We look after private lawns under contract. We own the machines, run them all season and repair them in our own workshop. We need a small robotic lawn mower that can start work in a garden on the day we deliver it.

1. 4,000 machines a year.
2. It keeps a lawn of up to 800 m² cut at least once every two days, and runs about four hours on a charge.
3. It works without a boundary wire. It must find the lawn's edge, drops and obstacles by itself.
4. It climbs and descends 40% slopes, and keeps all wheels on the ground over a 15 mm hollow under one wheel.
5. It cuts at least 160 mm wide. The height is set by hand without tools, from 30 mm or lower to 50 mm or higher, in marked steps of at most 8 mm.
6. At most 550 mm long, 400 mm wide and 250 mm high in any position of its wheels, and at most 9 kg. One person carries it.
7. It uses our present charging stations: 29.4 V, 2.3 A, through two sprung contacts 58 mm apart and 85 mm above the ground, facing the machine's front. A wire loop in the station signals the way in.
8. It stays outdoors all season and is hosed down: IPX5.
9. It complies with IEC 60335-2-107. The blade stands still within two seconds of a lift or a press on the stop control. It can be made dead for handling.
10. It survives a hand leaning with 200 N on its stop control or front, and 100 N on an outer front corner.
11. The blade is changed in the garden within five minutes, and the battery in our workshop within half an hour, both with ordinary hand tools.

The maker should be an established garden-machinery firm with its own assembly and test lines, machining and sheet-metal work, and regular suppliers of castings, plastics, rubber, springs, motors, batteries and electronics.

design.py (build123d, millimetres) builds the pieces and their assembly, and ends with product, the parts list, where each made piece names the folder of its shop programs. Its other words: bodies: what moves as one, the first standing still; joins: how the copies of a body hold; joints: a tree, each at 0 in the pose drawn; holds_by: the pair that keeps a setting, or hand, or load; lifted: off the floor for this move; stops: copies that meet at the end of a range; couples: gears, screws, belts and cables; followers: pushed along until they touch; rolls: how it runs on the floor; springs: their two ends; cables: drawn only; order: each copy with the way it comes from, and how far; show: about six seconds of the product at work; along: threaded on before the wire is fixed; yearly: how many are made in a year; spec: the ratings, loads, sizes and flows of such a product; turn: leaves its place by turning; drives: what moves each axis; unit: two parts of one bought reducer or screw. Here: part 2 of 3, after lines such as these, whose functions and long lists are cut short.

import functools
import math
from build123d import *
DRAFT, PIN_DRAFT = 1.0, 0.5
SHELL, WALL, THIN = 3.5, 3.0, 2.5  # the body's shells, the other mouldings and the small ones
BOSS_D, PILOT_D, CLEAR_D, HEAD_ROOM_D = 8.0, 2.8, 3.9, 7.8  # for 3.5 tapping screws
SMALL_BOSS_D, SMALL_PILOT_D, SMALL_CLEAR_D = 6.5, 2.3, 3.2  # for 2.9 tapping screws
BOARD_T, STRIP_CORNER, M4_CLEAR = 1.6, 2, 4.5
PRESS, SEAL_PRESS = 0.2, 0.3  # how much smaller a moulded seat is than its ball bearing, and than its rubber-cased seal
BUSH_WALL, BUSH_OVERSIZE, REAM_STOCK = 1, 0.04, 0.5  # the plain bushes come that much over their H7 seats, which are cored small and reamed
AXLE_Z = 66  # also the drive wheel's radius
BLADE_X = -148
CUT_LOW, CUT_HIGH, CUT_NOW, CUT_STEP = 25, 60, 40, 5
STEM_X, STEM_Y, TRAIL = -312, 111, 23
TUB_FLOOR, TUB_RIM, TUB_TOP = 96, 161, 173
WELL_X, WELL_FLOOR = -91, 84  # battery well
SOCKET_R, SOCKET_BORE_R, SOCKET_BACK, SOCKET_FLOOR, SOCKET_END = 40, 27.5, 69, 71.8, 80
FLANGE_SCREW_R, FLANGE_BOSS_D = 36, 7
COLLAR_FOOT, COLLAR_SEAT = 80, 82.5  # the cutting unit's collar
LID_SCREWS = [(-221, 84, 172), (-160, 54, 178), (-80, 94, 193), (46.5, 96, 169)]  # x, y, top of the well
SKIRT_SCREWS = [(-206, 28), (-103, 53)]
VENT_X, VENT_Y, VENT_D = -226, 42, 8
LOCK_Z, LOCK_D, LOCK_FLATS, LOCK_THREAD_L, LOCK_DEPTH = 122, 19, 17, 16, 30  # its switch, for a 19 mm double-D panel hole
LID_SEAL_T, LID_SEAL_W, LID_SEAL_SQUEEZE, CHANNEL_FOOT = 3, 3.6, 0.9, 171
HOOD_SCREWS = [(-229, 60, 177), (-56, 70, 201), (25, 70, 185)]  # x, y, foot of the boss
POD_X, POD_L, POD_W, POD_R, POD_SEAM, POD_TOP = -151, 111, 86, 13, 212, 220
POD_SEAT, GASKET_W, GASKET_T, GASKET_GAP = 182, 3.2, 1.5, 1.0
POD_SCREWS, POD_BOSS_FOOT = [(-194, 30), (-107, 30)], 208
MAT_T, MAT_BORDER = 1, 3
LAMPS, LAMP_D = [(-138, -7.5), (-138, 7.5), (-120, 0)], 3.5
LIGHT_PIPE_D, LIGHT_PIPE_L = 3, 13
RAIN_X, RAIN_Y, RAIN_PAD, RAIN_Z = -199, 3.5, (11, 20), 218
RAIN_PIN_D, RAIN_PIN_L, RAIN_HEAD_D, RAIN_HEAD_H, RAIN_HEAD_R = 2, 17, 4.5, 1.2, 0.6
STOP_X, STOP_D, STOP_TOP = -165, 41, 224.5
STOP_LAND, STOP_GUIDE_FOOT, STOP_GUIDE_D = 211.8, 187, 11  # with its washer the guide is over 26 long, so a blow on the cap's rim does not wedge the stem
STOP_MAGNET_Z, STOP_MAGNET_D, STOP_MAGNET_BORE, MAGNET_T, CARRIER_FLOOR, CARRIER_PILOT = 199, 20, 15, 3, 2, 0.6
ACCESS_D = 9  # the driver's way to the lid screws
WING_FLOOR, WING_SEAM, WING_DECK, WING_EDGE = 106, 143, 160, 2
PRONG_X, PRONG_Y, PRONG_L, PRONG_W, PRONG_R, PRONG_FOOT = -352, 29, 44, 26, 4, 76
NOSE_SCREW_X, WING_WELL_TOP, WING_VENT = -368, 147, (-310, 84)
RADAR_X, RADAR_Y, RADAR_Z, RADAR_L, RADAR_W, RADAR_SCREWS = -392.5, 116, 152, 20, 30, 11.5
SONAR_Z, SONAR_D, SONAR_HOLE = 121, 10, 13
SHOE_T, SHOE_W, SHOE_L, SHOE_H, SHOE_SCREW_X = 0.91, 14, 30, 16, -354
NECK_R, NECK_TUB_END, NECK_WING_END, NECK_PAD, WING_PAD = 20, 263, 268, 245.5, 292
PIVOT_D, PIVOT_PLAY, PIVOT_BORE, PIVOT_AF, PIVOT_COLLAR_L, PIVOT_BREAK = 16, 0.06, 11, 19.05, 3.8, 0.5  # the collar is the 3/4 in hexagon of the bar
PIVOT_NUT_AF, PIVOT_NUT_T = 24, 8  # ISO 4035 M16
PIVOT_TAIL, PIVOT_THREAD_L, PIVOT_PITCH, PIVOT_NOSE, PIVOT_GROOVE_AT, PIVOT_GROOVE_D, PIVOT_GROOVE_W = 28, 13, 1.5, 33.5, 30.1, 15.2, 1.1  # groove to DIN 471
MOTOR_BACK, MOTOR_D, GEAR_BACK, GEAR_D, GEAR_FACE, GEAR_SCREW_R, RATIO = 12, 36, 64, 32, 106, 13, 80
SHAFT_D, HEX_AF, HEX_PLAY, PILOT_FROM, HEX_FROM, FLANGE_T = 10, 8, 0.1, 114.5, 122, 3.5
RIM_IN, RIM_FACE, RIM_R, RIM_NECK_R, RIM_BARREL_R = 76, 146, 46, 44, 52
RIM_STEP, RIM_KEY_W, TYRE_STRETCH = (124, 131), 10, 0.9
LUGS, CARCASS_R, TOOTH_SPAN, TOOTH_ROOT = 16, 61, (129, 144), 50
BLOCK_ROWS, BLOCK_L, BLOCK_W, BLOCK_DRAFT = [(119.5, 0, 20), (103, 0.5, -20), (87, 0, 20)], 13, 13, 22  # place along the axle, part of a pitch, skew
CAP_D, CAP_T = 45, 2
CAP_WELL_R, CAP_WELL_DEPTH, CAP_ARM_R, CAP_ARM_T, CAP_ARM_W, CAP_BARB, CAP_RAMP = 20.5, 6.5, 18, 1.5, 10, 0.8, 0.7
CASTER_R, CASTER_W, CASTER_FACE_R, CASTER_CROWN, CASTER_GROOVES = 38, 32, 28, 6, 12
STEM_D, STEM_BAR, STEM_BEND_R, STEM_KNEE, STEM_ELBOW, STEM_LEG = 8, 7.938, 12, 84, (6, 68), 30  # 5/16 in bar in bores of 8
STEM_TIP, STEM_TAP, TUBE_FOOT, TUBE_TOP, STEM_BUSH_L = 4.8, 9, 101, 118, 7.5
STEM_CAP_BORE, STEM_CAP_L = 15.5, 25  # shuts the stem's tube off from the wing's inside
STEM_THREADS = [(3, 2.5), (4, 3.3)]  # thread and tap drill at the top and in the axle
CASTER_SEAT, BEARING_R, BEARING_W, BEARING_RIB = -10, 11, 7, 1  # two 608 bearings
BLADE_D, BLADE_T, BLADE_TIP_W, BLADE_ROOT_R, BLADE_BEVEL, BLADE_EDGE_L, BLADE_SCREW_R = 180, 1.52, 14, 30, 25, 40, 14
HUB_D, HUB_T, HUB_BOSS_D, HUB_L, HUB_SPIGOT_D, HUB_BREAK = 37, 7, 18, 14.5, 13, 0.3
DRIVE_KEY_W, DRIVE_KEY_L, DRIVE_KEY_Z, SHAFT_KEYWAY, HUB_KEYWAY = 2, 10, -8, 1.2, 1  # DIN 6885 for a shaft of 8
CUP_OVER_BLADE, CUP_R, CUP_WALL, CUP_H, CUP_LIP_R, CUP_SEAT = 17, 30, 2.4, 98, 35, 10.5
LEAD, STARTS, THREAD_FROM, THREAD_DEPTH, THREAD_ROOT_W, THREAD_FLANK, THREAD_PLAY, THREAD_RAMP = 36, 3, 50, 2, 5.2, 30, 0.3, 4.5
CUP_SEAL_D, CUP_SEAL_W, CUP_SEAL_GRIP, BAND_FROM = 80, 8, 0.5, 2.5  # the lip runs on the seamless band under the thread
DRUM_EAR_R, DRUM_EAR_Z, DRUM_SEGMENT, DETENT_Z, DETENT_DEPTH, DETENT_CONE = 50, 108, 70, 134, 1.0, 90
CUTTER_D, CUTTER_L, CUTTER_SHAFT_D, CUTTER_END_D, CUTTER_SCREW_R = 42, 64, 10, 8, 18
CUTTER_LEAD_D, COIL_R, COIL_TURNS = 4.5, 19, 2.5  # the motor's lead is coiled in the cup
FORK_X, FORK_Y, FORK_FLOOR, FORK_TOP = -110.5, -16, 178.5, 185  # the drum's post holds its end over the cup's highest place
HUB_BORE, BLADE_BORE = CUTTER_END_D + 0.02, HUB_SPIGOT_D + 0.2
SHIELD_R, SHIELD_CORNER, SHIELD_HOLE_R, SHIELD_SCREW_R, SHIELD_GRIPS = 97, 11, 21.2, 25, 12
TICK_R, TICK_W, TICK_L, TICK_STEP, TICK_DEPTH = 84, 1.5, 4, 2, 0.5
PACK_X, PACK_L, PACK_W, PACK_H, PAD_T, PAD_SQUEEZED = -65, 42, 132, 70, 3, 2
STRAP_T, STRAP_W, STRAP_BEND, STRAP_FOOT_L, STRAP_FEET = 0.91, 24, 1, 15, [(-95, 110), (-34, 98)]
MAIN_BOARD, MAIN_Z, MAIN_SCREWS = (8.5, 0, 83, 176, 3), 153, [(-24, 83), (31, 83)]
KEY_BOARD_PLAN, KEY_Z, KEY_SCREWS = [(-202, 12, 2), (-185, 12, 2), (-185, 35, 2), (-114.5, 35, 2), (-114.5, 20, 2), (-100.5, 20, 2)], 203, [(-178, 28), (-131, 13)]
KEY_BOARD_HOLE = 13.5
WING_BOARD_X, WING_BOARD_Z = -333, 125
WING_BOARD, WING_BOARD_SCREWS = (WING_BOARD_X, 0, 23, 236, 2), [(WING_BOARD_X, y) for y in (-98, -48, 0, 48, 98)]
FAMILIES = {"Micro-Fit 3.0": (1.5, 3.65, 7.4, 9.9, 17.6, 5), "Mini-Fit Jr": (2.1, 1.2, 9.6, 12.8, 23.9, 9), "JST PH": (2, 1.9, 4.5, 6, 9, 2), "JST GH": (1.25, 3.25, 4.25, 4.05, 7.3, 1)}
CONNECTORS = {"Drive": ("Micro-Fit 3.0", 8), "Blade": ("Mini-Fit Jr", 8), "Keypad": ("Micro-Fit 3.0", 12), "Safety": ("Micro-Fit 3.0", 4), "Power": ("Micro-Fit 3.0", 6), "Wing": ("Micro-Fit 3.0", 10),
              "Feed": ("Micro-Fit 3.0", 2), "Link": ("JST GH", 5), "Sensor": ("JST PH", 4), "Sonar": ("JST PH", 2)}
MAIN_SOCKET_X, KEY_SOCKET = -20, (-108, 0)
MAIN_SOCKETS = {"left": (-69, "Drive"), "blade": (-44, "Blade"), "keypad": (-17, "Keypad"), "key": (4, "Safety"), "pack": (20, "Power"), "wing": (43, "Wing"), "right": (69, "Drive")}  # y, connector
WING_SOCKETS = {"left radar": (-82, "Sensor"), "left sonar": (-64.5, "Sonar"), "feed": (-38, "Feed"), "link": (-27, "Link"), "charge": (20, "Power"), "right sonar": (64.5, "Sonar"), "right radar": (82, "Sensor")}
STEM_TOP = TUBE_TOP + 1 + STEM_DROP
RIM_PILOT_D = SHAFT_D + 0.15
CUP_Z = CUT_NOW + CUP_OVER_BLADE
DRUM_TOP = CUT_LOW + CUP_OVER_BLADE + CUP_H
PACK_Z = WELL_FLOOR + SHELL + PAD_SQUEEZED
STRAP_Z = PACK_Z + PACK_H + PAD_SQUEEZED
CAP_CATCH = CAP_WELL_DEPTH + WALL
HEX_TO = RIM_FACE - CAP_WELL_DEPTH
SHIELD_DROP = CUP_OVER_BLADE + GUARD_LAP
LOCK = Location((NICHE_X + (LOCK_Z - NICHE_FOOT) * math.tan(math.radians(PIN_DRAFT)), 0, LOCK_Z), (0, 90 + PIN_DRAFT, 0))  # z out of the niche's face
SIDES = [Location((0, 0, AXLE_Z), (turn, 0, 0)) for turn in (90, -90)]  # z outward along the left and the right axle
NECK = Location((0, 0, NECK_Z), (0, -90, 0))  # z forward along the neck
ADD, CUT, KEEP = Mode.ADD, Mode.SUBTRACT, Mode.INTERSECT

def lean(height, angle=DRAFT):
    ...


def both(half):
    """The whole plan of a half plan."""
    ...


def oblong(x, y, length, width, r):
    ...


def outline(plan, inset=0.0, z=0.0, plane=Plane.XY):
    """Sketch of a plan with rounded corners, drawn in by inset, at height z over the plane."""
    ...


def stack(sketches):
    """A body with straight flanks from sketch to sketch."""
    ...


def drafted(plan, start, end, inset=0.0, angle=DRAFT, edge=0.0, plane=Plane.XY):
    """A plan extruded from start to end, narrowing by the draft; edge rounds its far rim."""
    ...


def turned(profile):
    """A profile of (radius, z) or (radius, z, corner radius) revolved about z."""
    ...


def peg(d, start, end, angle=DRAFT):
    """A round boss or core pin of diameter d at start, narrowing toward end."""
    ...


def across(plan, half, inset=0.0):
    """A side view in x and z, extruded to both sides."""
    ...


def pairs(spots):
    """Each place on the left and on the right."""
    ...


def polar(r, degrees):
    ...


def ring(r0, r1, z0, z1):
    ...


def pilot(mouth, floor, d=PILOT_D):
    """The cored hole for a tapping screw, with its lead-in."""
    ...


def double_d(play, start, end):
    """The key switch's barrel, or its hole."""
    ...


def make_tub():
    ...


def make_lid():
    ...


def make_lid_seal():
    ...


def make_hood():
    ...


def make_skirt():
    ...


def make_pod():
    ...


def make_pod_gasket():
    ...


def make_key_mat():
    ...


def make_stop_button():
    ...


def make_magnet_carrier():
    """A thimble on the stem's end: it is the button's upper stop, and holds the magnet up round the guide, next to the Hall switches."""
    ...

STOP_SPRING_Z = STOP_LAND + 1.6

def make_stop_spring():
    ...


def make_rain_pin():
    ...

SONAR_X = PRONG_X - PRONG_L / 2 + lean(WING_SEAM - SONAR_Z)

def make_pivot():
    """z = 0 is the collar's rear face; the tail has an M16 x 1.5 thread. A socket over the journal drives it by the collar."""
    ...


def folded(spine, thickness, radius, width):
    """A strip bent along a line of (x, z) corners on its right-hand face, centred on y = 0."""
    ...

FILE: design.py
# ---------------------------------------------------------------- casters
def stem_line(side):
    """Corners of the stem's centre line, from its top to the axle's tip; the leg comes down the wheel's inner side."""
    return [Vector(0, 0, STEM_TOP), Vector(0, 0, STEM_KNEE), Vector(STEM_ELBOW[0], -side * STEM_LEG, STEM_ELBOW[1]), Vector(TRAIL, -side * STEM_LEG, CASTER_R), Vector(TRAIL, side * STEM_TIP, CASTER_R)]


def make_right_stem():
    line = stem_line(1)
    with BuildPart() as stem:
        with BuildLine() as path:
            FilletPolyline(*line, radius=STEM_BEND_R)
        with BuildSketch(Plane.XY.offset(STEM_TOP)):
            Circle(STEM_BAR / 2)
        sweep(path=path.line)
        for end, (d, drill) in zip((Plane(line[0], z_dir=(0, 0, -1)), Plane(line[-1], z_dir=(0, -1, 0))), STEM_THREADS):
            with Locations(end):
                add(turned([(0, 0), (d / 2, 0), (d / 2, STEM_TAP), (drill / 2, STEM_TAP), (drill / 2, STEM_TAP + 3 - 0.3 * drill), (0, STEM_TAP + 3)]), mode=CUT)
    return stem.part


def make_left_stem():
    with BuildPart() as stem:
        add(make_right_stem())
        mirror(about=Plane.XZ, mode=Mode.REPLACE)
    return stem.part


def shoulder_grooves(side):
    with BuildPart() as skin:
        add(turned([(CASTER_FACE_R + 1, side * 20), (CASTER_FACE_R + 1, side * (CASTER_W / 2 - 1.6)), (CASTER_R - 1, side * (CASTER_CROWN + 0.5)), (45, side * (CASTER_CROWN - 1)), (45, side * 20)]))
    with BuildPart() as grooves:
        with PolarLocations(CASTER_R - 4, CASTER_GROOVES):
            add(drafted(oblong(0, 0, 16, 2.4, 0), side * 18, side * 3, angle=2))
        add(skin.part, mode=KEEP)
    return grooves.part


def cap_slots(seat):
    """Two windows that the hub cap's arms snap into."""
    with BuildPart() as slots:
        with PolarLocations(CAP_ARM_R + 0.2 - 1.5, 2):
            add(drafted(oblong(0, 0, 3, CAP_ARM_W + 0.6, 0), seat - CAP_CATCH, seat - CAP_WELL_DEPTH, angle=0))
    return slots.part


def make_caster_inner():
    """The half with the hub; z runs outward from the wheel's middle."""
    face, rib, seat = -CASTER_W / 2, CASTER_SEAT + BEARING_W, BEARING_R - PRESS / 2
    end = rib + BEARING_RIB + BEARING_W - 1
    with BuildPart() as shell:
        add(turned([(CASTER_R, 0), (CASTER_R - 0.3, -CASTER_CROWN - 1, 7), (CASTER_FACE_R + 1, face, 5), (seat + 0.6, face), (seat + 0.4, CASTER_SEAT + 0.5), (seat, CASTER_SEAT + 1.5), (seat, rib),
                    (seat - 1.5, rib), (seat - 1.5, rib + BEARING_RIB), (seat, rib + BEARING_RIB), (seat, end - 0.5), (seat + 0.5, end), (seat + THIN, end),
                    (seat + THIN + 0.4, face + THIN), (CASTER_FACE_R, face + THIN, 3), (CASTER_R - WALL, -CASTER_CROWN, 5), (CASTER_R - WALL + 0.2, 2), (CASTER_R - 1.5, 2), (CASTER_R - 1.5, 0)]))
        add(shoulder_grooves(-1), mode=CUT)
    return shell.part


def make_caster_outer():
    face = CASTER_W / 2
    seat = face - CAP_T
    with BuildPart() as shell:
        add(turned([(CASTER_R, 0), (CASTER_R - 0.3, CASTER_CROWN + 1, 7), (CASTER_FACE_R + 1, face, 5), (CAP_D / 2 + 1, face), (CAP_D / 2 + 0.5, seat), (CAP_WELL_R + 0.1, seat), (CAP_WELL_R, seat - CAP_WELL_DEPTH),
                    (12, seat - CAP_WELL_DEPTH), (12, seat - CAP_CATCH), (CAP_WELL_R + THIN - 0.2, seat - CAP_CATCH), (CAP_WELL_R + THIN, seat - 2), (CASTER_FACE_R - 2, face - THIN), (CASTER_FACE_R, face - THIN, 2),
                    (CASTER_R - WALL, CASTER_CROWN, 5), (CASTER_R - WALL + 0.1, 2), (CASTER_R - 1.5, 2), (CASTER_R - 1.5, 0)]))
        add(shoulder_grooves(1), mode=CUT)
        add(cap_slots(seat), mode=CUT)
    return shell.part


def make_hub_cap():
    """One cap for all four wheels; z = 0 is its seat. Its barbs are ramped both ways, so a blade under the rim prises it off."""
    r = CAP_D / 2
    with BuildPart() as cap:
        add(turned([(CAP_WELL_R - 1.8, 0.5), (CAP_WELL_R - 0.2, 0.5), (CAP_WELL_R - 0.3, -2.5), (CAP_WELL_R - 1.7, -2.5)]))
        Box(2 * CAP_ARM_R - 12, CAP_D, 10, mode=KEEP)  # two arcs centre it
        add(turned([(0, 0), (r, 0), (r - 0.1, CAP_T, 1.2), (0, CAP_T)]))
        back, catch = CAP_ARM_R - CAP_ARM_T, -CAP_CATCH + 0.15
        arm = [(back - 0.2, 0.5, 0), (CAP_ARM_R, 0.5, 0), (CAP_ARM_R, catch, 0), (CAP_ARM_R + CAP_BARB, catch - CAP_RAMP, 0), (CAP_ARM_R + CAP_BARB, catch - CAP_RAMP - 0.5, 0),
               (back + 1.1, catch - 3.7, 0), (back + 0.1, catch - 3.7, 0)]
        with PolarLocations(0, 2):
            add(across(arm, CAP_ARM_W / 2))
    return cap.part


# ---------------------------------------------------------------- drive wheels; z runs outward along the axle
GEAR_SEAL, GEAR_PILOT_R = (SHAFT_D, 16, 4), 8


def make_motor_flange():
    plate, end, cup = SOCKET_END + FLANGE_T, GEAR_FACE + FLANGE_T, GEAR_D / 2 + 0.15
    spigot, seal = SOCKET_BORE_R - 0.2, (GEAR_SEAL[1] - SEAL_PRESS) / 2
    with BuildPart() as flange:
        add(turned([(spigot - 2.3, SOCKET_END - 4), (spigot - 0.5, SOCKET_END - 4), (spigot, SOCKET_END - 3), (spigot + 0.1, SOCKET_END + 1.5), (spigot + 3.2, SOCKET_END + 1.5), (spigot + 3.2, SOCKET_END),
                    (SOCKET_R, SOCKET_END), (SOCKET_R - 0.1, plate, 1), (cup + WALL + 0.6, plate, 1.5), (cup + WALL + 0.1, end, 1.5), (seal + 1.9, end), (seal + 1.8, end + GEAR_SEAL[2] - 0.5), (seal + 0.3, end + GEAR_SEAL[2] - 0.5),
                    (seal, end + GEAR_SEAL[2] - 1), (seal, end - 0.8), (6, end - 0.8), (6, GEAR_FACE + 1.5), (GEAR_PILOT_R + 0.1, GEAR_FACE + 1.5), (GEAR_PILOT_R + 0.1, GEAR_FACE), (cup, GEAR_FACE),
                    (cup + 0.5, SOCKET_END + 0.5, 1.5), (spigot - 2.4, SOCKET_END + 0.5)]))
        with PolarLocations(0, 4):
            add(stack([outline([(cup + 2, -1, 0), (SOCKET_R - 4, -1, 0), (SOCKET_R - 4, 1, 0), (cup + 2, 1, 0)], z=plate - 0.5),
                       outline([(cup + 2, -0.7, 0), (cup + 4, -0.7, 0), (cup + 4, 0.7, 0), (cup + 2, 0.7, 0)], z=GEAR_FACE - 2)]))
        with PolarLocations(FLANGE_SCREW_R, 4, 45):
            add(peg(CLEAR_D, SOCKET_END, plate), mode=CUT)
        with PolarLocations(GEAR_SCREW_R, 4, 45):
            add(peg(3.4, GEAR_FACE, end), mode=CUT)
    return flange.part


def hexagon(across_flats):
    return [(*polar(across_flats / math.sqrt(3), 60 * k), 0) for k in range(6)]


def rim_keys(play):
    with BuildPart() as keys:
        with PolarLocations(0, 2):
            add(across([(RIM_BARREL_R - 2, RIM_IN + 1, 0), (RIM_BARREL_R + 1.5 + play, RIM_IN + 1, 0), (RIM_BARREL_R + 1.3 + play, RIM_STEP[0] - 4 + play, 0), (RIM_BARREL_R - 2, RIM_STEP[0] - 4 + play, 0)], RIM_KEY_W / 2 + play))
    return keys.part


@functools.cache
def make_rim():
    floor, under = RIM_FACE - CAP_WELL_DEPTH, RIM_FACE - CAP_CATCH
    with BuildPart() as room:
        add(turned([(0, RIM_IN), (RIM_BARREL_R - THIN, RIM_IN), (RIM_BARREL_R - WALL - 0.2, RIM_STEP[0] - 1.5), (RIM_NECK_R - WALL + 0.2, RIM_STEP[1] - 1.5), (RIM_NECK_R - WALL, RIM_FACE - WALL, 1.5),
                    (CAP_WELL_R + WALL, RIM_FACE - WALL, 1), (CAP_WELL_R + WALL - 0.2, under), (0, under)]))
        add(peg(SHAFT_D + 6.5, under + 1, PILOT_FROM), mode=CUT)
        with PolarLocations(RIM_BARREL_R / 2, 6, 30):  # spokes
            add(drafted(oblong(0, 0, RIM_BARREL_R, 2.2, 0), RIM_FACE, PILOT_FROM + 2, angle=PIN_DRAFT), mode=CUT)
    with BuildPart() as rim:
        add(turned([(0, RIM_IN), (RIM_BARREL_R + 2.5, RIM_IN), (RIM_BARREL_R + 2.5, RIM_IN + THIN), (RIM_BARREL_R, RIM_IN + THIN), (RIM_BARREL_R, RIM_STEP[0]), (RIM_NECK_R, RIM_STEP[1]), (RIM_NECK_R, RIM_FACE - THIN),
                    (RIM_R, RIM_FACE - THIN), (RIM_R - 0.1, RIM_FACE, 1), (CAP_WELL_R + 0.1, RIM_FACE), (CAP_WELL_R, floor), (0, floor)]))
        add(rim_keys(0))
        add(room.part, mode=CUT)
        # Pilot and hexagon have no draft, and both slide onto the shaft by hand. The washer bears on the shaft's end and traps the hub against its shoulder
        add(turned([(0, PILOT_FROM), (SHAFT_D / 2 + 0.5, PILOT_FROM), (RIM_PILOT_D / 2, PILOT_FROM + 0.8), (RIM_PILOT_D / 2, HEX_FROM), (0, HEX_FROM)]), mode=CUT)
        extrude(outline(hexagon(HEX_AF + HEX_PLAY), z=HEX_FROM), amount=HEX_TO - HEX_FROM, mode=CUT)
        add(cap_slots(RIM_FACE), mode=CUT)
    return rim.part


@functools.cache
def make_tyre():
    inside, face, stretch = RIM_IN + THIN, RIM_FACE - 0.5, TYRE_STRETCH
    with BuildPart() as tread:
        pitch = 360 / LUGS
        radial = lambda z, skew: Plane((0, 0, z), x_dir=(0, *polar(1, skew)), z_dir=(1, 0, 0))
        with PolarLocations(0, LUGS, pitch / 2):  # paddle teeth on the outer side
            add(drafted(oblong(0, 0, 9, TOOTH_SPAN[1] - TOOTH_SPAN[0], 0), TOOTH_ROOT, AXLE_Z + 1, angle=6, plane=radial(sum(TOOTH_SPAN) / 2, 0)))
        for z, phase, skew in BLOCK_ROWS:
            with PolarLocations(0, LUGS, pitch * phase):
                add(drafted(oblong(0, 0, BLOCK_L, BLOCK_W, 0), CARCASS_R - 2, AXLE_Z + 0.5, -1.6, BLOCK_DRAFT, plane=radial(z, skew)))
        add(turned([(0, inside), (AXLE_Z - 3, inside), (AXLE_Z, inside + 14), (AXLE_Z, RIM_STEP[0] - 4), (AXLE_Z - 2, RIM_FACE), (0, RIM_FACE)]), mode=KEEP)  # crown
    with BuildPart() as tyre:
        add(turned([(RIM_BARREL_R - stretch, inside), (CARCASS_R - 1, inside), (CARCASS_R, inside + 8), (CARCASS_R, RIM_STEP[0] + 1), (TOOTH_ROOT + 3, RIM_STEP[1] + 3), (TOOTH_ROOT + 2, face, 2), (RIM_R + 0.6, face),
                    (RIM_R + 0.4, RIM_FACE - THIN), (RIM_NECK_R - stretch, RIM_FACE - THIN), (RIM_NECK_R - stretch, RIM_STEP[1]), (RIM_BARREL_R - stretch, RIM_STEP[0])]))
        add(tread.part)
        add(rim_keys(0.1), mode=CUT)
    return tyre.part


# ---------------------------------------------------------------- cutting unit; z runs up from the cup's underside
THREAD_PITCH = LEAD / STARTS
DETENT_ON_CUP = DETENT_Z - CUP_Z
BAND_TO = THREAD_FROM - 0.5
BAND_TAPER = lean(BAND_TO - BAND_FROM, PIN_DRAFT) / 2
DETENTS = [360 * (CUT_NOW - cut) / LEAD for cut in range(CUT_LOW, CUT_HIGH + 1, CUT_STEP)]  # degrees round the cup


def thread_run(section, degrees):
    """A section of (radius, z) swept along the right-handed lead."""
    with BuildPart() as run:
        with BuildLine() as path:
            Helix(LEAD, LEAD * degrees / 360, CUP_R)
        sweep(outline([(r, z, 0) for r, z in section], plane=Plane.XZ), path=path.line, is_frenet=True)
    return run.part


@functools.cache
def make_cup():
    bore, half, flank = CUP_R - CUP_WALL, THREAD_ROOT_W / 2, math.tan(math.radians(THREAD_FLANK))
    section = [(CUP_R - 0.5, -half - 0.5 * flank), (CUP_R + THREAD_DEPTH, -half + THREAD_DEPTH * flank), (CUP_R + THREAD_DEPTH, half - THREAD_DEPTH * flank), (CUP_R - 0.5, half + 0.5 * flank)]
    start = THREAD_FROM + half + 0.4
    rise, crest = CUP_H - half - 1 - start, CUP_R + THREAD_DEPTH
    with BuildPart() as run:
        add(thread_run(section, 360 * rise / LEAD))
        for end, way in ((0, 1), (rise, -1)):  # both ends ramp down to the barrel
            ramp = [(CUP_R - 0.3, 0, 0), (CUP_R - 0.3, -way, 0), (crest + 1, -way, 0), (crest + 1, way * THREAD_RAMP, 0), (crest, way * THREAD_RAMP, 0)]
            with Locations(Location((0, 0, end), (0, 0, 360 * end / LEAD))):
                add(drafted(ramp, -THREAD_PITCH / 2, THREAD_PITCH / 2, angle=0), mode=CUT)
    with BuildPart() as room:
        add(turned([(0, CUP_H + THIN), (bore + 0.5, CUP_H + THIN), (bore - 0.4, THIN, 1), (0, THIN)]))
        add(peg(22 + 2 * THIN, CUP_SEAT, 0, -DRAFT), mode=CUT)
        with PolarLocations(CUTTER_SCREW_R, 4, 45):
            add(drafted(oblong(-1.5, 0, 10.2, 7.2, 3), CUP_SEAT, 0, angle=-DRAFT), mode=CUT)
        with PolarLocations(SHIELD_SCREW_R, 4):
            add(peg(SMALL_BOSS_D, CUP_SEAT - 1, 0, -DRAFT), mode=CUT)
    with BuildPart() as cup:
        add(turned([(0, 0), (CUP_R - 1.2, 0), (CUP_R - BAND_TAPER, BAND_FROM), (CUP_R + BAND_TAPER, BAND_TO), (CUP_R, BAND_TO), (CUP_R - 0.1, CUP_H), (CUP_LIP_R, CUP_H), (CUP_LIP_R, CUP_H + THIN), (0, CUP_H + THIN)]))
        with Locations((0, 0, start)):
            with PolarLocations(0, STARTS, 360 * (start - DETENT_ON_CUP - THREAD_PITCH / 2) / LEAD % 120):
                add(run.part)
        add(room.part, mode=CUT)
        add(turned([(0, 0), (6, 0), (6, 1.5), (11 - SEAL_PRESS / 2, 1.5), (11 - SEAL_PRESS / 2 + 0.06, CUP_SEAT - 2), (11.05, CUP_SEAT - 1.6), (11.08, CUP_SEAT), (0, CUP_SEAT)]), mode=CUT)  # seat of the shaft seal and the motor's pilot
        with PolarLocations(CUTTER_SCREW_R, 4, 45):
            add(peg(3.5, 0, CUP_SEAT, PIN_DRAFT), mode=CUT)
        with PolarLocations(SHIELD_SCREW_R, 4):
            add(pilot(0, 7.8, SMALL_PILOT_D), mode=CUT)
        spread = math.tan(math.radians(DETENT_CONE / 2))
        dimple = turned([(0, CUP_R - DETENT_DEPTH), (0.4, CUP_R - DETENT_DEPTH), (0.4 + (DETENT_DEPTH + 0.2) * spread, CUP_R + 0.2), (0, CUP_R + 0.2)])
        with Locations(*[Plane((0, 0, DETENT_ON_CUP + LEAD * turn / 360), z_dir=(*polar(1, turn), 0)) for turn in DETENTS]):
            add(dimple, mode=CUT)
    return cup.part


DRUM_BORE = CUP_R + THREAD_DEPTH + THREAD_PLAY
DRUM_THREAD_Z = DETENT_Z - THREAD_PITCH / 2
DRUM_FOOT = COLLAR_SEAT + CUP_SEAL_W
DETENT_BOSS_END, DETENT_THREAD = CUP_R + 14.3, 6


def make_drum():
    return drum_body(DETENT_THREAD)


def drum_body(detent_hole):
    """z is the height over the floor. Three lengths of thread carry the cup."""
    flank, tip = math.tan(math.radians(THREAD_FLANK)), CUP_R + THREAD_PLAY
    half = lambda r: (THREAD_PITCH - THREAD_ROOT_W) / 2 + (r - CUP_R) * flank - THREAD_PLAY
    root, outer, spigot, shoulder = DRUM_BORE + 1, DRUM_BORE + WALL, CUP_SEAL_D / 2, DRUM_EAR_Z + THIN
    run = thread_run([(tip, -half(tip)), (root, -half(root)), (root, half(root)), (tip, half(tip))], DRUM_SEGMENT)
    with BuildPart() as drum:
        add(turned([(DRUM_BORE + 0.15, DRUM_TOP), (DRUM_BORE, DRUM_THREAD_Z), (DRUM_BORE + 0.3, DRUM_EAR_Z), (spigot - THIN - 0.3, DRUM_EAR_Z), (spigot - THIN, DRUM_FOOT), (spigot - 0.4, DRUM_FOOT),
                    (spigot - 0.1, DRUM_EAR_Z), (spigot - 0.2, shoulder), (outer + 0.4, shoulder, 1), (outer - 0.1, DRUM_TOP)]))
        with PolarLocations(0, 4, 45):
            add(drafted([(spigot - 2, -8, 0), (DRUM_EAR_R + 5, -5, 4), (DRUM_EAR_R + 5, 5, 4), (spigot - 2, 8, 0)], DRUM_EAR_Z, shoulder))
        with PolarLocations(DRUM_EAR_R, 4, 45):
            add(peg(CLEAR_D, DRUM_EAR_Z, DRUM_EAR_Z + THIN, 0), mode=CUT)
        with Locations((0, 0, DRUM_THREAD_Z - LEAD * DRUM_SEGMENT / 720)):
            with PolarLocations(0, STARTS, 60 - DRUM_SEGMENT / 2):
                add(run)
        with Locations(Plane((0, 0, DETENT_Z), z_dir=(1, 0, 0))):  # M6 for the ball plunger
            add(peg(2 * DETENT_THREAD, DRUM_BORE + 1, DETENT_BOSS_END))
            add(peg(detent_hole, CUP_R, DETENT_BOSS_END, 0), mode=CUT)
        x = FORK_X - BLADE_X  # the post, tied to the drum by a web; its fork pinches the motor's lead
        add(drafted(oblong(x, FORK_Y, 3.8, CUTTER_LEAD_D + 5.5, 0), DRUM_EAR_Z, FORK_TOP, angle=PIN_DRAFT))
        with Locations(Rot(0, 0, math.degrees(math.atan2(FORK_Y, x)))):
            add(drafted(oblong((root + 1 + math.hypot(x, FORK_Y)) / 2, 0, math.hypot(x, FORK_Y) - root - 1, THIN, 0), shoulder - 1, DRUM_TOP - 1, angle=PIN_DRAFT))
        add(drafted(oblong(x, FORK_Y, 6, CUTTER_LEAD_D + 0.2, 0), FORK_TOP, FORK_FLOOR, angle=2), mode=CUT)
    return drum.part


def make_shield():
    """Encloses the blade at every height, and is the hand wheel that sets it, with its wall between the fingers and the tips. The ring on top is the upper stop."""
    stop, knee = COLLAR_FOOT - CUT_HIGH - CUP_OVER_BLADE, SHIELD_R - lean(SHIELD_DROP, 2)
    with BuildPart() as shield:
        add(turned([(SHIELD_HOLE_R, 0), (CUP_R + 1, 0), (CUP_R + 1.1, stop), (CUP_R + 3.1, stop), (CUP_R + 3.2, 0), (knee, 0, SHIELD_CORNER), (SHIELD_R, -SHIELD_DROP),
                    (SHIELD_R - WALL, -SHIELD_DROP), (knee - WALL, -THIN, SHIELD_CORNER - WALL), (SHIELD_HOLE_R, -THIN)]))
        with PolarLocations(SHIELD_R + 0.5, SHIELD_GRIPS):
            add(drafted(oblong(0, 0, 5, 3, 1), -SHIELD_DROP, 1 - SHIELD_CORNER))
        for k, turn in enumerate(DETENTS):  # a tick for each height, the longer the higher; the one that is set faces the nose
            length = TICK_L + k * TICK_STEP
            with Locations(Rot(0, 0, 180 + turn)):
                add(drafted(oblong(TICK_R - length / 2, 0, length, TICK_W, 0), -THIN, TICK_DEPTH - THIN, angle=10), mode=CUT)
        with PolarLocations(SHIELD_SCREW_R, 4):
            Hole(SMALL_CLEAR_D / 2)
        with Locations(*[(x - BLADE_X, y) for x, y, _ in pairs(LID_SCREWS) if math.hypot(x - BLADE_X, y) < SHIELD_R]):  # in line with two lid screws at the height as drawn
            Hole(ACCESS_D / 2)
    return shield.part


def make_blade_hub():
    """z = 0 is the face that the blade lies against. A key drives it, and a screw in the shaft's end clamps it against the shaft's shoulder."""
    bore = HUB_BORE / 2
    with BuildPart() as hub:
        add(turned([(bore, -BLADE_T), (HUB_SPIGOT_D / 2, -BLADE_T), (HUB_SPIGOT_D / 2, 0), (HUB_D / 2, 0), (HUB_D / 2, HUB_T), (HUB_BOSS_D / 2, HUB_T), (HUB_BOSS_D / 2, HUB_L - HUB_BREAK),
                    (HUB_BOSS_D / 2 - HUB_BREAK, HUB_L), (bore + HUB_BREAK, HUB_L), (bore, HUB_L - HUB_BREAK)]))
        with PolarLocations(BLADE_SCREW_R, 4, 45):  # M4
            Hole(2)
        Box(CUTTER_END_D / 2 + HUB_KEYWAY, DRIVE_KEY_W, 3 * HUB_L, align=(Align.MIN, Align.CENTER, Align.CENTER), mode=CUT)
    return hub.part


def blade_plan():
    tip = math.sqrt((BLADE_D / 2) ** 2 - (BLADE_TIP_W / 2) ** 2)
    arm = [(tip, -BLADE_TIP_W / 2, 0), (tip, BLADE_TIP_W / 2, 0), (*polar(BLADE_ROOT_R, 45), 10)]
    return [(*tuple(Vector(x, y).rotate(Axis.Z, 90 * k))[:2], r) for k in range(4) for x, y, r in arm]


def blade_edges(length=BLADE_EDGE_L):
    """Both edges of each arm, from beyond the tip, with the metal on their left: the blade cuts either way round and either way up."""
    corners, edges = [Vector(x, y) for x, y, _ in blade_plan()], []
    for k in range(0, len(corners), 3):
        for tip, root, order in ((corners[k + 1], corners[k + 2], 1), (corners[k], corners[k - 1], -1)):
            way = (root - tip).normalized()
            edges.append((tip - way * 3, tip + way * length)[::order])
    return edges


def make_blade():
    run = BLADE_T / math.tan(math.radians(BLADE_BEVEL))
    with BuildPart() as blade:
        extrude(outline(blade_plan()), amount=BLADE_T, dir=(0, 0, 1))
        Hole(BLADE_BORE / 2)
        with PolarLocations(BLADE_SCREW_R, 4, 45):
            Hole(M4_CLEAR / 2)
        for start, end in blade_edges():
            way = (end - start).normalized()
            bevel = Plane(start, x_dir=Vector(-way.Y, way.X), z_dir=way)
            extrude(outline([(0, 0, 0), (run, BLADE_T, 0), (0, BLADE_T, 0)], plane=bevel), amount=(end - start).length, dir=way, mode=CUT)
    return blade.part


# ---------------------------------------------------------------- pack fittings and boards
def strap_spine():
    (_, front), (_, rear) = STRAP_FEET
    x0, x1 = PACK_X - PACK_L / 2 - 0.3, PACK_X + PACK_L / 2 + 0.3
    return [(x0 - STRAP_FOOT_L, front), (x0, front), (x0, STRAP_Z), (x1, STRAP_Z), (x1, rear), (x1 + STRAP_FOOT_L, rear)]


def make_strap():
    with BuildPart() as strap:
        add(folded(strap_spine(), STRAP_T, STRAP_BEND, STRAP_W))
        with Locations(*[(x, 0, z) for x, z in STRAP_FEET]):
            Hole(CLEAR_D / 2)
    return strap.part


PAD_PLAN = oblong(0, 0, PACK_L - 6, 80, 3)


def make_pack_pad():
    with BuildPart() as pad:
        extrude(outline(PAD_PLAN), amount=PAD_T)
    return pad.part


def bare_board(plan, holes):
    with BuildPart() as board:
        extrude(outline(plan), amount=BOARD_T, dir=(0, 0, 1))
        for x, y, d in holes:
            with Locations((x, y)):
                Hole(d / 2)
    return board.part


MAIN_HOLES = [(x, y, SMALL_CLEAR_D) for x, y in pairs(MAIN_SCREWS)]
KEY_HOLES = [(x, y, SMALL_CLEAR_D) for x, y in pairs(KEY_SCREWS)] + [(STOP_X, 0, KEY_BOARD_HOLE)]
RAIN_HOLES = [(x, y, RAIN_PIN_D + 0.2) for x, y in pairs([(RAIN_X, RAIN_Y)])]
WING_HOLES = [(x, y, SMALL_CLEAR_D) for x, y in WING_BOARD_SCREWS]


def make_main_board():
    return bare_board(oblong(*MAIN_BOARD), MAIN_HOLES)


def make_keypad_board():
    return bare_board(both(KEY_BOARD_PLAN), KEY_HOLES + RAIN_HOLES)


def make_wing_board():
    return bare_board(oblong(*WING_BOARD), WING_HOLES)


# ---------------------------------------------------------------- bought parts
def tapping_screw(d, length, head, height):
    """Pan head, cross recess, for plastics."""
    with BuildPart() as screw:
        add(turned([(0, -length), (0.1 * d, -length), (d / 2, 0.8 * d - length), (d / 2, 0), (head / 2, 0), (head / 2, 0.55 * height), (head / 3, height), (0, height)]))
        with Locations((0, 0, height)):
            with PolarLocations(0, 2, angular_range=180):
                Box(0.5 * head, 0.12 * head, height, mode=CUT)
    return screw.part


def socket_screw(d, length, head, height, key, button=False):
    """ISO 4762, or ISO 7380 with a button head."""
    crown = [(head / 2, 0.15 * height), (0.42 * head, 0.55 * height), (0.24 * head, height)] if button else [(head / 2, 0.9 * height), (head / 2 - 0.1 * height, height)]
    with BuildPart() as screw:
        add(turned([(0, -length), (0.38 * d, -length), (d / 2, 0.12 * d - length), (d / 2, 0), (head / 2, 0), *crown, (0, height)]))
        extrude(outline(hexagon(key), z=height), amount=-0.55 * height, mode=CUT)
    return screw.part


def set_screw(length):
    """ISO 4026 M4."""
    with BuildPart() as screw:
        add(turned([(0, -length), (1.55, -length), (2, 0.5 - length), (2, 0), (0, 0)]))
        extrude(outline(hexagon(2)), amount=-2, mode=CUT)
    return screw.part


def nut(d, across_flats, height, collar=0):
    with BuildPart() as part:
        extrude(outline(hexagon(across_flats)), amount=height)
        corner = across_flats / math.sqrt(3)
        add(turned([(d / 2, 0), (across_flats / 2, 0), (corner + 0.1, 0.07 * across_flats), (corner + 0.1, height - 0.07 * across_flats), (across_flats / 2, height), (d / 2, height)]), mode=KEEP)
        if collar:
            add(ring(d / 2, 0.45 * across_flats, height, height + collar))
    return part.part


def o_ring(bore, cord):
    with BuildPart() as seal:
        Torus((bore + cord) / 2, cord / 2)
    return seal.part


def lip_seal(d, outside, width, grip=0.15):
    """DIN 3760 AS shaft seal; the side with the dust lip lies on z = 0."""
    r, h = d / 2, (outside - d) / 2
    return turned([(r + a * h, b * width) for a, b in [(0.93, 0), (1, 0.1), (1, 0.9), (0.93, 1), (0.74, 1), (0.72, 0.28), (0.3, 0.28), (0.36, 0.95), (0.2, 0.95)]]
                  + [(r - grip, 0.76 * width), (r - grip, 0.68 * width), (r + 0.16 * h, 0.28 * width), (r + 0.1 - grip, 0.08 * width), (r + 0.1 - grip, 0)])


def flanged_bush(d, length, flange):
    """The flange's underside lies on z = 0."""
    bore, outside = d / 2 + 0.04, d / 2 + BUSH_WALL + BUSH_OVERSIZE / 2
    return turned([(bore, 1), (flange / 2, 1), (flange / 2, 0), (outside, 0), (outside, 1.6 - length), (outside - 0.25, 1 - length), (bore, 1 - length)])


def stem_cap():
    r = STEM_CAP_BORE / 2
    return turned([(r, 0), (r + 1, 0), (r + 1, STEM_CAP_L + 1, 2), (0, STEM_CAP_L + 1), (0, STEM_CAP_L), (r, STEM_CAP_L, 1)])


def lock_cylinder(play):
    """A collar at its inner end keeps it in the barrel."""
    r = 6 + play
    return turned([(0, 3), (r, 3), (r, play - 13), (r + 1, play - 13), (r + 1, -15), (0, -15)])


def key_switch():
    """The panel's face lies on z = 0; the barrel has an M19 x 1 thread."""
    with BuildPart() as body:
        add(double_d(0, 0, -LOCK_THREAD_L))
        add(peg(LOCK_FLATS - 1, -LOCK_THREAD_L, -LOCK_DEPTH, 0))
        add(turned([(0, 0), (11.5, 0), (11.5, 1.5), (10, 3), (0, 3)]))
        add(lock_cylinder(0.03), mode=CUT)
    return body.part


def safety_key():
    """The key in its cylinder, switched on: it comes out only when switched off."""
    with BuildPart() as key:
        add(lock_cylinder(0))
        add(across([(-4, 2, 0), (4, 2, 0), (4, 6, 0), (10, 9, 3), (10, 24, 6), (-10, 24, 6), (-10, 9, 3), (-4, 6, 0)], 1.2), rotation=(0, 0, 90))
    return key.part


def circlip():
    """DIN 471 16 x 1."""
    inner = PIVOT_GROOVE_D / 2
    with BuildPart() as clip:
        with BuildSketch():
            with Locations((0, 0.44)):
                Circle(inner + 1.76)
            with Locations((0, -inner - 1)):
                Rectangle(10.1, 4)
            Circle(inner, mode=CUT)
            Rectangle(3.3, 30, align=(Align.CENTER, Align.MAX), mode=CUT)
            with Locations((-3.35, -9), (3.35, -9)):
                Circle(0.85, mode=CUT)
        extrude(amount=1)
    return clip.part


def shaft_collar():
    """DIN 705 A8, tapped M4 toward +x."""
    with BuildPart() as collar:
        add(turned([(4.01, 0), (7.5, 0), (8, 0.5), (8, 7.5), (7.5, 8), (4.01, 8)]))
        with Locations(Plane((0, 0, 4), z_dir=(1, 0, 0))):
            add(peg(4, 0, 9, 0), mode=CUT)
    return collar.part


def wheel_motor():
    """Case, stator and Hall cap."""
    r = MOTOR_D / 2
    return turned([(0, MOTOR_BACK), (r - 1, MOTOR_BACK), (r, MOTOR_BACK + 1), (r, MOTOR_BACK + 9), (r - 0.6, MOTOR_BACK + 9.5), (r, MOTOR_BACK + 10), (r, GEAR_BACK - 1), (r - 1, GEAR_BACK), (2.05, GEAR_BACK), (2.05, GEAR_BACK - 6),
                   (9, GEAR_BACK - 6), (9, MOTOR_BACK + 12), (2.05, MOTOR_BACK + 12), (2.05, MOTOR_BACK + 5), (0, MOTOR_BACK + 5)])

def wheel_rotor():
    """Magnet and shaft."""
    return turned([(0, MOTOR_BACK + 5.5), (2, MOTOR_BACK + 5.5), (2, MOTOR_BACK + 12.1), (8.5, MOTOR_BACK + 12.1), (8.5, GEAR_BACK - 6.1), (2, GEAR_BACK - 6.1), (2, GEAR_BACK + 10), (0, GEAR_BACK + 10)])


def gear_case():
    """Ring gear and the head with the output's two bearings; four M3 on a circle of 26."""
    r = GEAR_D / 2
    with BuildPart() as case:
        add(turned([(5, GEAR_BACK), (r, GEAR_BACK), (r, GEAR_FACE - 0.4), (r - 0.4, GEAR_FACE), (GEAR_PILOT_R, GEAR_FACE), (GEAR_PILOT_R, GEAR_FACE + 1.3), (SHAFT_D / 2 + 0.03, GEAR_FACE + 1.3), (SHAFT_D / 2 + 0.03, GEAR_FACE - 14),
                    (r - 2.5, GEAR_FACE - 14), (r - 2.5, GEAR_BACK + 2.5), (5, GEAR_BACK + 2.5)]))
        with PolarLocations(GEAR_SCREW_R, 4, 45):
            add(peg(3, GEAR_FACE, GEAR_FACE - 7, 0), mode=CUT)
    return case.part


def gear_output():
    """Planet carriers and the output shaft, whose hexagon end is tapped M5."""
    with BuildPart() as shaft:
        add(turned([(3.7, GEAR_BACK + 2.6), (GEAR_D / 2 - 2.8, GEAR_BACK + 2.6), (GEAR_D / 2 - 2.8, GEAR_FACE - 14.1), (SHAFT_D / 2, GEAR_FACE - 14.1), (SHAFT_D / 2, HEX_FROM - 0.3), (SHAFT_D / 2 - 0.2, HEX_FROM),
                    (0, HEX_FROM), (0, GEAR_BACK + 10.5), (3.7, GEAR_BACK + 10.5)]))
        extrude(outline(hexagon(HEX_AF), z=HEX_TO), amount=HEX_FROM - HEX_TO - 1)
        add(peg(5, HEX_TO, HEX_TO - 12, 0), mode=CUT)
    return shaft.part


def cutter_motor():
    """Four M3 on a circle of 36; pilot 22."""
    r, top, bore = CUTTER_D / 2, CUP_SEAT + CUTTER_L, CUTTER_SHAFT_D / 2 + 0.03
    with BuildPart() as case:
        add(turned([(bore, CUP_SEAT - 1.5), (10.95, CUP_SEAT - 1.5), (10.95, CUP_SEAT), (r, CUP_SEAT), (r, CUP_SEAT + 9), (r - 0.6, CUP_SEAT + 9.5), (r, CUP_SEAT + 10), (r, top - 12), (r - 0.6, top - 11.5), (r, top - 11), (r, top - 1.5),
                    (r - 1.5, top), (0, top), (0, top - 5), (bore, top - 5), (bore, top - 12), (11, top - 12), (11, CUP_SEAT + 9), (bore, CUP_SEAT + 9)]))
        with PolarLocations(CUTTER_SCREW_R, 4, 45):
            add(peg(3, CUP_SEAT, CUP_SEAT + 7.5, 0), mode=CUT)
    return case.part


SHAFT_END = 0.5 - CUP_OVER_BLADE


def drive_key():
    with BuildPart() as key:
        with BuildSketch(Plane((CUTTER_END_D / 2 - SHAFT_KEYWAY, 0, DRIVE_KEY_Z), x_dir=(0, 0, 1), z_dir=(1, 0, 0))):
            SlotOverall(DRIVE_KEY_L, DRIVE_KEY_W)
        extrude(amount=DRIVE_KEY_W)
    return key.part


def cutter_rotor():
    """The shaft steps down to a keyed end, which is tapped M4."""
    r, end_r, top, shoulder = CUTTER_SHAFT_D / 2, CUTTER_END_D / 2, CUP_SEAT + CUTTER_L, BLADE_T + HUB_L - CUP_OVER_BLADE
    with BuildPart() as rotor:
        add(turned([(0, SHAFT_END), (end_r - 0.5, SHAFT_END), (end_r, SHAFT_END + 0.5), (end_r, shoulder), (r, shoulder), (r, CUP_SEAT + 9.1), (10.5, CUP_SEAT + 9.1), (10.5, top - 12.1),
                    (r, top - 12.1), (r, top - 5.5), (0, top - 5.5)]))
        add(drive_key(), mode=CUT)
        add(peg(4, SHAFT_END, SHAFT_END + 12, 0), mode=CUT)
    return rotor.part


def plunger_body():
    """M6 x 14 with a slot; its nose lies on z = 0."""
    with BuildPart() as body:
        add(turned([(0, -14), (2.5, -14), (3, -13.5), (3, -0.5), (2.5, 0), (1.7, 0), (1.7, -0.2), (1.8, -0.2), (1.8, -8.6), (0, -8.6)]))
        with Locations((0, 0, -14)):
            Box(7, 1, 2.4, mode=CUT)
    return body.part


def plunger_ball():
    with BuildPart() as ball:
        with Locations((0, 0, -0.75)):
            Sphere(1.75)
    return ball.part


def battery_pack():
    """Fourteen 18650 cells and their protection board in a sleeve."""
    with BuildPart() as pack:
        Box(PACK_L, PACK_W, PACK_H, align=(Align.CENTER, Align.CENTER, Align.MIN))
        fillet(pack.edges().filter_by(Axis.Z), 8)
        fillet(pack.edges().group_by(Axis.Z)[0] + pack.edges().group_by(Axis.Z)[-1], 2)
    return pack.part


def radar_module():
    with BuildPart() as module:
        add(bare_board(oblong(0, 0, RADAR_L, RADAR_W, 2), [(0, s * RADAR_SCREWS, 2.4) for s in (-1, 1)]))
        Box(16, 15, 2.5, align=(Align.CENTER, Align.CENTER, Align.MAX))  # antenna and lens, looking down
        with Locations((4, 0, BOARD_T)):
            Box(8, 10, 4, align=(Align.CENTER, Align.CENTER, Align.MIN))
    return module.part


def sonar_sleeve():
    r, hole = SONAR_D / 2, SONAR_HOLE / 2
    return turned([(r - 0.25, -1), (hole + 1.5, -1, 0.6), (hole + 1.5, 0), (hole + 0.15, 0), (hole + 0.15, WALL), (hole + 1, WALL), (hole - 0.2, WALL + 3), (r - 0.25, WALL + 3)])


def harness_bush():
    """Slit along one side; it grips the harness in the pivot's tail and shuts the tub off from the wing."""
    r = PIVOT_BORE / 2
    return turned([(3, -2), (7.5, -2, 0.8), (7.5, 0), (r + 0.55, 0), (r + 0.55, 7), (r - 0.5, 8), (3, 8)])


def vent_plug():
    r = VENT_D / 2
    return turned([(0, -2.5), (6, -2.5, 1), (6, 0), (r + 0.2, 0), (r + 0.2, SHELL), (r + 0.7, SHELL), (r - 0.5, SHELL + 2), (2, SHELL + 2), (2, -1), (0, -1)])


def light_pipe():
    r = LIGHT_PIPE_D / 2
    return turned([(0, MAT_T), (r + 0.15, MAT_T), (r + 0.15, 0), (r, 0), (r, 0.4 - LIGHT_PIPE_L), (r - 0.3, -LIGHT_PIPE_L), (0, -LIGHT_PIPE_L)])


def ring_terminal():
    """M4, its barrel bent upright."""
    with BuildPart() as lug:
        Cylinder(4, 0.75, align=(Align.CENTER, Align.CENTER, Align.MIN))
        Box(10, 2.8, 0.75, align=(Align.MIN, Align.CENTER, Align.MIN))
        Hole(2.15)
        with Locations((8.5, 0)):
            add(turned([(0, 0.4), (1.65, 0.4), (1.65, 4), (2.15, 4), (2.15, 14), (1.4, 14), (1.4, 6), (0, 6)]))
    return lug.part


def connector_body(kind):
    """Length, width and height of a socket, and its height with the plug in."""
    family, ways = CONNECTORS[kind]
    each, besides, *others, _ = FAMILIES[family]
    return each * ways + besides, *others


def plug_nose(kind, play):
    length, width, height, _ = connector_body(kind)
    x, y = width / 2 - 0.7 + play, length / 2 - 0.9 + play
    with BuildPart() as nose:
        extrude(outline([(-x, -y, 0), (x, -y, 0), (x, y, 0), (1.2 - x, y, 0), (-x, y - 1.2, 0)], z=1.5), amount=height - 1.5)  # one corner is the key
    return nose.part


def socket(kind):
    length, width, height, _ = connector_body(kind)
    with BuildPart() as header:
        Box(width, length, height, align=(Align.CENTER, Align.CENTER, Align.MIN))
        add(across([(width / 2, height - 2.5, 0), (width / 2 + 0.7, height - 2.5, 0), (width / 2, height - 0.5, 0)], 0.8))  # the latch's ramp
        add(plug_nose(kind, 0.05), mode=CUT)
    return header.part


def plug(kind):
    length, width, height, top = connector_body(kind)
    x, catch = width / 2, height - 2.55
    with BuildPart() as housing:
        add(plug_nose(kind, 0))
        with Locations((0, 0, (height + top) / 2)):
            Box(width, length - 1.6, top - height)
        add(across([(x - 0.5, top, 0), (x - 0.5, top - 1, 0), (x + 0.8, top - 1, 0), (x + 0.8, catch, 0), (x + 0.15, catch, 0), (x + 0.8, catch - 1.4, 0), (x + 1.5, catch - 1.4, 0), (x + 1.5, top, 0)], 1.6))
    return housing.part


# ---------------------------------------------------------------- places
def down(x, y, z):
    """A screw driven downward."""
    return Pos(x, y, z)


def up(x, y, z):
    return Pos(x, y, z) * Rot(180, 0, 0)


def around(r, count, start=45):
    return [polar(r, start + 360 * k / count) for k in range(count)]


CUP = Pos(BLADE_X, 0, CUP_Z)
HUB = Pos(BLADE_X, 0, CUT_NOW + BLADE_T)
PLUNGER = Location((BLADE_X + CUP_R + THREAD_PLAY, 0, DETENT_Z), (0, -90, 0))
STEMS = [Pos(STEM_X, side * STEM_Y) for side in (-1, 1)]
CASTERS = [Location((STEM_X + TRAIL, side * STEM_Y, CASTER_R), (-90 * side, 0, 0)) for side in (-1, 1)]
COLLARS = [stem * Pos(0, 0, TUBE_FOOT - 9) * Rot(0, 0, 180) for stem in STEMS] + [caster * Pos(0, 0, CASTER_SEAT - 8) for caster in CASTERS]
BEARINGS = [caster * Pos(0, 0, CASTER_SEAT + z) for z in (0, BEARING_W + BEARING_RIB) for caster in CASTERS]
BEARINGS_END = CASTER_SEAT + 2 * BEARING_W + BEARING_RIB
SONARS = [Location((SONAR_X, side * PRONG_Y, SONAR_Z), (0, 90 + DRAFT, 0)) for side in (-1, 1)]
SHOE_STUDS = pairs([(SHOE_SCREW_X, PRONG_Y)])
SOCKETS = {  # board, connector, place
    **{name: ("Main board-1", kind, Pos(MAIN_SOCKET_X, y, MAIN_Z + BOARD_T)) for name, (y, kind) in MAIN_SOCKETS.items()},
    **{name: ("Wing board-1", kind, Pos(WING_BOARD_X, y, WING_BOARD_Z + BOARD_T)) for name, (y, kind) in WING_SOCKETS.items()},
    "pod": ("Keypad board-1", "Keypad", up(*KEY_SOCKET, KEY_Z))}
PLACES = {wanted: [place for _, kind, place in SOCKETS.values() if kind == wanted] for wanted in CONNECTORS}

if __name__ == "__main__":
    long_screw, short_screw, small_screw = tapping_screw(3.5, 13, 6.6, 2.9), tapping_screw(3.5, 9.5, 6.6, 2.9), tapping_screw(2.9, 9.5, 5.5, 2.4)
    m4_screw, m4_washer = socket_screw(4, 8, 7.6, 2.2, 2.5, True), ring(2.15, 6, 0, 1)
    at = lambda places, piece: [place * piece for place in places]
    assembly = Compound(children=[
        make_tub(),  # Tub-1
        *at([Pos(VENT_X, VENT_Y, TUB_FLOOR), Pos(*WING_VENT, WING_FLOOR)], vent_plug()),  # Vent plug
        LOCK * key_switch(),  # Key switch-1
        LOCK * safety_key(),  # Safety key-1
        LOCK * up(0, 0, -SHELL) * nut(LOCK_D, 22, 3),  # Key switch nut-1
        Pos(0, 0, TUB_TOP - LID_SEAL_SQUEEZE) * make_lid_seal(),  # Lid seal-1
        make_lid(),  # Lid-1
        *at([up(x, y, top - WALL) for x, y, top in pairs(LID_SCREWS)], long_screw),  # Lid screw
        make_hood(),  # Hood-1
        *at([up(x, y, foot - THIN) for x, y, foot in pairs(HOOD_SCREWS)], short_screw),  # Hood screw
        make_skirt(),  # Skirt-1
        *at([up(x, y, TUB_FLOOR - SHELL) for x, y in pairs(SKIRT_SCREWS)], long_screw),  # Skirt screw
        Pos(0, 0, POD_SEAT) * make_pod_gasket(),  # Pod gasket-1
        make_pod(),  # Pod-1
        *at([up(x, y, POD_BOSS_FOOT - THIN) for x, y in pairs(POD_SCREWS)], short_screw),  # Pod screw
        *at([Pos(x, y, POD_TOP - MAT_T) for x, y in LAMPS], light_pipe()),  # Light pipe
        Pos(0, 0, POD_TOP - MAT_T) * make_key_mat(),  # Key mat-1
        *at([Pos(x, y, RAIN_Z) for x, y in pairs([(RAIN_X, RAIN_Y)])], make_rain_pin()),  # Rain pin
        Pos(STOP_X, 0) * make_stop_button(),  # Stop button-1
        Pos(STOP_X, 0, STOP_SPRING_Z) * make_stop_spring(),  # Stop spring-1
        Pos(STOP_X, 0, STOP_LAND) * ring(3.2, 6, 0, 1.6),  # Stop washer-1
        Pos(STOP_X, 0, STOP_LAND - 1.15) * o_ring(6, 1.5),  # Stop O ring-1
        Pos(STOP_X, 0) * make_magnet_carrier(),  # Magnet carrier-1
        Pos(STOP_X, 0, STOP_MAGNET_Z) * ring(STOP_MAGNET_BORE / 2, STOP_MAGNET_D / 2, 0, MAGNET_T),  # Stop magnet-1
        up(STOP_X, 0, STOP_GUIDE_FOOT - CARRIER_FLOOR) * small_screw,  # Stop screw-1
        Pos(0, 0, KEY_Z) * make_keypad_board(),  # Keypad board-1
        *at([up(x, y, KEY_Z) for x, y in pairs(KEY_SCREWS)], small_screw),  # Keypad screw
        *at([Pos(PACK_X, 0, z) for z in (WELL_FLOOR + SHELL, STRAP_Z - PAD_T)], make_pack_pad()),  # Pack pad
        Pos(PACK_X, 0, PACK_Z) * battery_pack(),  # Battery pack-1
        make_strap(),  # Strap-1
        *at([down(x, 0, z + STRAP_T) for x, z in STRAP_FEET], short_screw),  # Strap screw
        Pos(0, 0, MAIN_Z) * make_main_board(),  # Main board-1
        *at([down(x, y, MAIN_Z + BOARD_T) for x, y in pairs(MAIN_SCREWS)], small_screw),  # Main board screw
        *at(PLACES["Drive"], socket("Drive")),  # Drive socket
        *at(PLACES["Drive"], plug("Drive")),  # Drive plug
        *at(PLACES["Blade"], socket("Blade")),  # Blade socket
        *at(PLACES["Blade"], plug("Blade")),  # Blade plug
        *at(PLACES["Keypad"], socket("Keypad")),  # Keypad socket
        *at(PLACES["Keypad"], plug("Keypad")),  # Keypad plug
        *at(PLACES["Safety"], socket("Safety")),  # Safety socket
        *at(PLACES["Safety"], plug("Safety")),  # Safety plug
        *at(PLACES["Power"], socket("Power")),  # Power socket
        *at(PLACES["Power"], plug("Power")),  # Power plug
        *at(PLACES["Wing"], socket("Wing")),  # Wing socket
        *at(PLACES["Wing"], plug("Wing")),  # Wing plug
        *at(PLACES["Feed"], socket("Feed")),  # Feed socket
        *at(PLACES["Feed"], plug("Feed")),  # Feed plug
        *at(PLACES["Link"], socket("Link")),  # Link socket
        *at(PLACES["Link"], plug("Link")),  # Link plug
        *at(PLACES["Sensor"], socket("Sensor")),  # Sensor socket
        *at(PLACES["Sensor"], plug("Sensor")),  # Sensor plug
        *at(PLACES["Sonar"], socket("Sonar")),  # Sonar socket
        *at(PLACES["Sonar"], plug("Sonar")),  # Sonar plug
        *at(SIDES, make_motor_flange()),  # Motor flange
        *at([side * Pos(0, 0, SOCKET_END + 0.75) for side in SIDES], o_ring(55, 2)),  # Flange O ring
        *at([side * down(x, y, SOCKET_END + FLANGE_T) for side in SIDES for x, y in around(FLANGE_SCREW_R, 4)], long_screw),  # Flange screw
        *at([side * up(0, 0, GEAR_FACE + FLANGE_T + GEAR_SEAL[2] - 0.8) for side in SIDES], lip_seal(*GEAR_SEAL)),  # Axle seal
        *at(SIDES, wheel_motor()),  # Wheel motor
        *at(SIDES, wheel_rotor()),  # Wheel rotor
        *at(SIDES, ring(2.015, 3.5, GEAR_BACK + 2, GEAR_BACK + 10)),  # Sun pinion
        *at(SIDES, gear_case()),  # Gear case
        *at(SIDES, gear_output()),  # Gear output
        *at([side * down(x, y, GEAR_FACE + FLANGE_T) for side in SIDES for x, y in around(GEAR_SCREW_R, 4)], socket_screw(3, 8, 5.5, 3, 2.5)),  # Gear screw
        *at(SIDES, make_rim()),  # Rim
        *at(SIDES, make_tyre()),  # Tyre
        *at([side * Pos(0, 0, HEX_TO) for side in SIDES], ring(2.65, 7.5, 0, 1.2)),  # Wheel washer
        *at([side * down(0, 0, HEX_TO + 1.2) for side in SIDES], socket_screw(5, 12, 9.5, 2.75, 3, True)),  # Wheel screw
        *at([side * Pos(0, 0, RIM_FACE) for side in SIDES] + [caster * Pos(0, 0, CASTER_W / 2 - CAP_T) for caster in CASTERS], make_hub_cap()),  # Hub cap
        Pos(BLADE_X, 0, COLLAR_SEAT) * lip_seal(2 * CUP_R, CUP_SEAL_D, CUP_SEAL_W, CUP_SEAL_GRIP),  # Cup seal-1
        Pos(BLADE_X, 0) * make_drum(),  # Drum-1
        *at([down(BLADE_X + x, y, DRUM_EAR_Z + THIN) for x, y in around(DRUM_EAR_R, 4)], short_screw),  # Drum screw
        PLUNGER * plunger_body(),  # Detent plunger-1
        PLUNGER * plunger_ball(),  # Detent ball-1
        CUP * make_cup(),  # Cup-1
        CUP * Pos(0, 0, 1.5) * lip_seal(CUTTER_SHAFT_D, 22, 7),  # Blade shaft seal-1
        CUP * cutter_motor(),  # Blade motor-1
        CUP * cutter_rotor(),  # Blade rotor-1
        *at([CUP * up(x, y, 0) for x, y in around(CUTTER_SCREW_R, 4)], socket_screw(3, 16, 5.5, 3, 2.5)),  # Blade motor screw
        CUP * make_shield(),  # Shield-1
        *at([CUP * up(x, y, -THIN) for x, y in around(SHIELD_SCREW_R, 4, 0)], small_screw),  # Shield screw
        HUB * make_blade_hub(),  # Blade hub-1
        CUP * drive_key(),  # Hub key-1
        HUB * up(0, 0, -BLADE_T) * m4_washer,  # Hub washer-1
        HUB * up(0, 0, -BLADE_T - 1) * socket_screw(4, 12, 7.6, 2.2, 2.5, True),  # Hub screw-1
        Pos(BLADE_X, 0, CUT_NOW) * make_blade(),  # Blade-1
        *at([HUB * up(x, y, -BLADE_T) for x, y in around(BLADE_SCREW_R, 4)], m4_screw),  # Blade screw
        NECK * Pos(0, 0, NECK_TUB_END) * make_pivot(),  # Pivot-1
        NECK * Pos(0, 0, NECK_TUB_END - PIVOT_TAIL) * harness_bush(),  # Harness bush-1
        NECK * up(0, 0, NECK_PAD) * nut(PIVOT_D, PIVOT_NUT_AF, PIVOT_NUT_T),  # Pivot nut-1
        NECK * Pos(0, 0, NECK_TUB_END + PIVOT_GROOVE_AT + 0.05) * circlip(),  # Pivot circlip-1
        *at([NECK * up(0, 0, NECK_WING_END), NECK * Pos(0, 0, WING_PAD)], flanged_bush(PIVOT_D, 12, 24)),  # Pivot bush
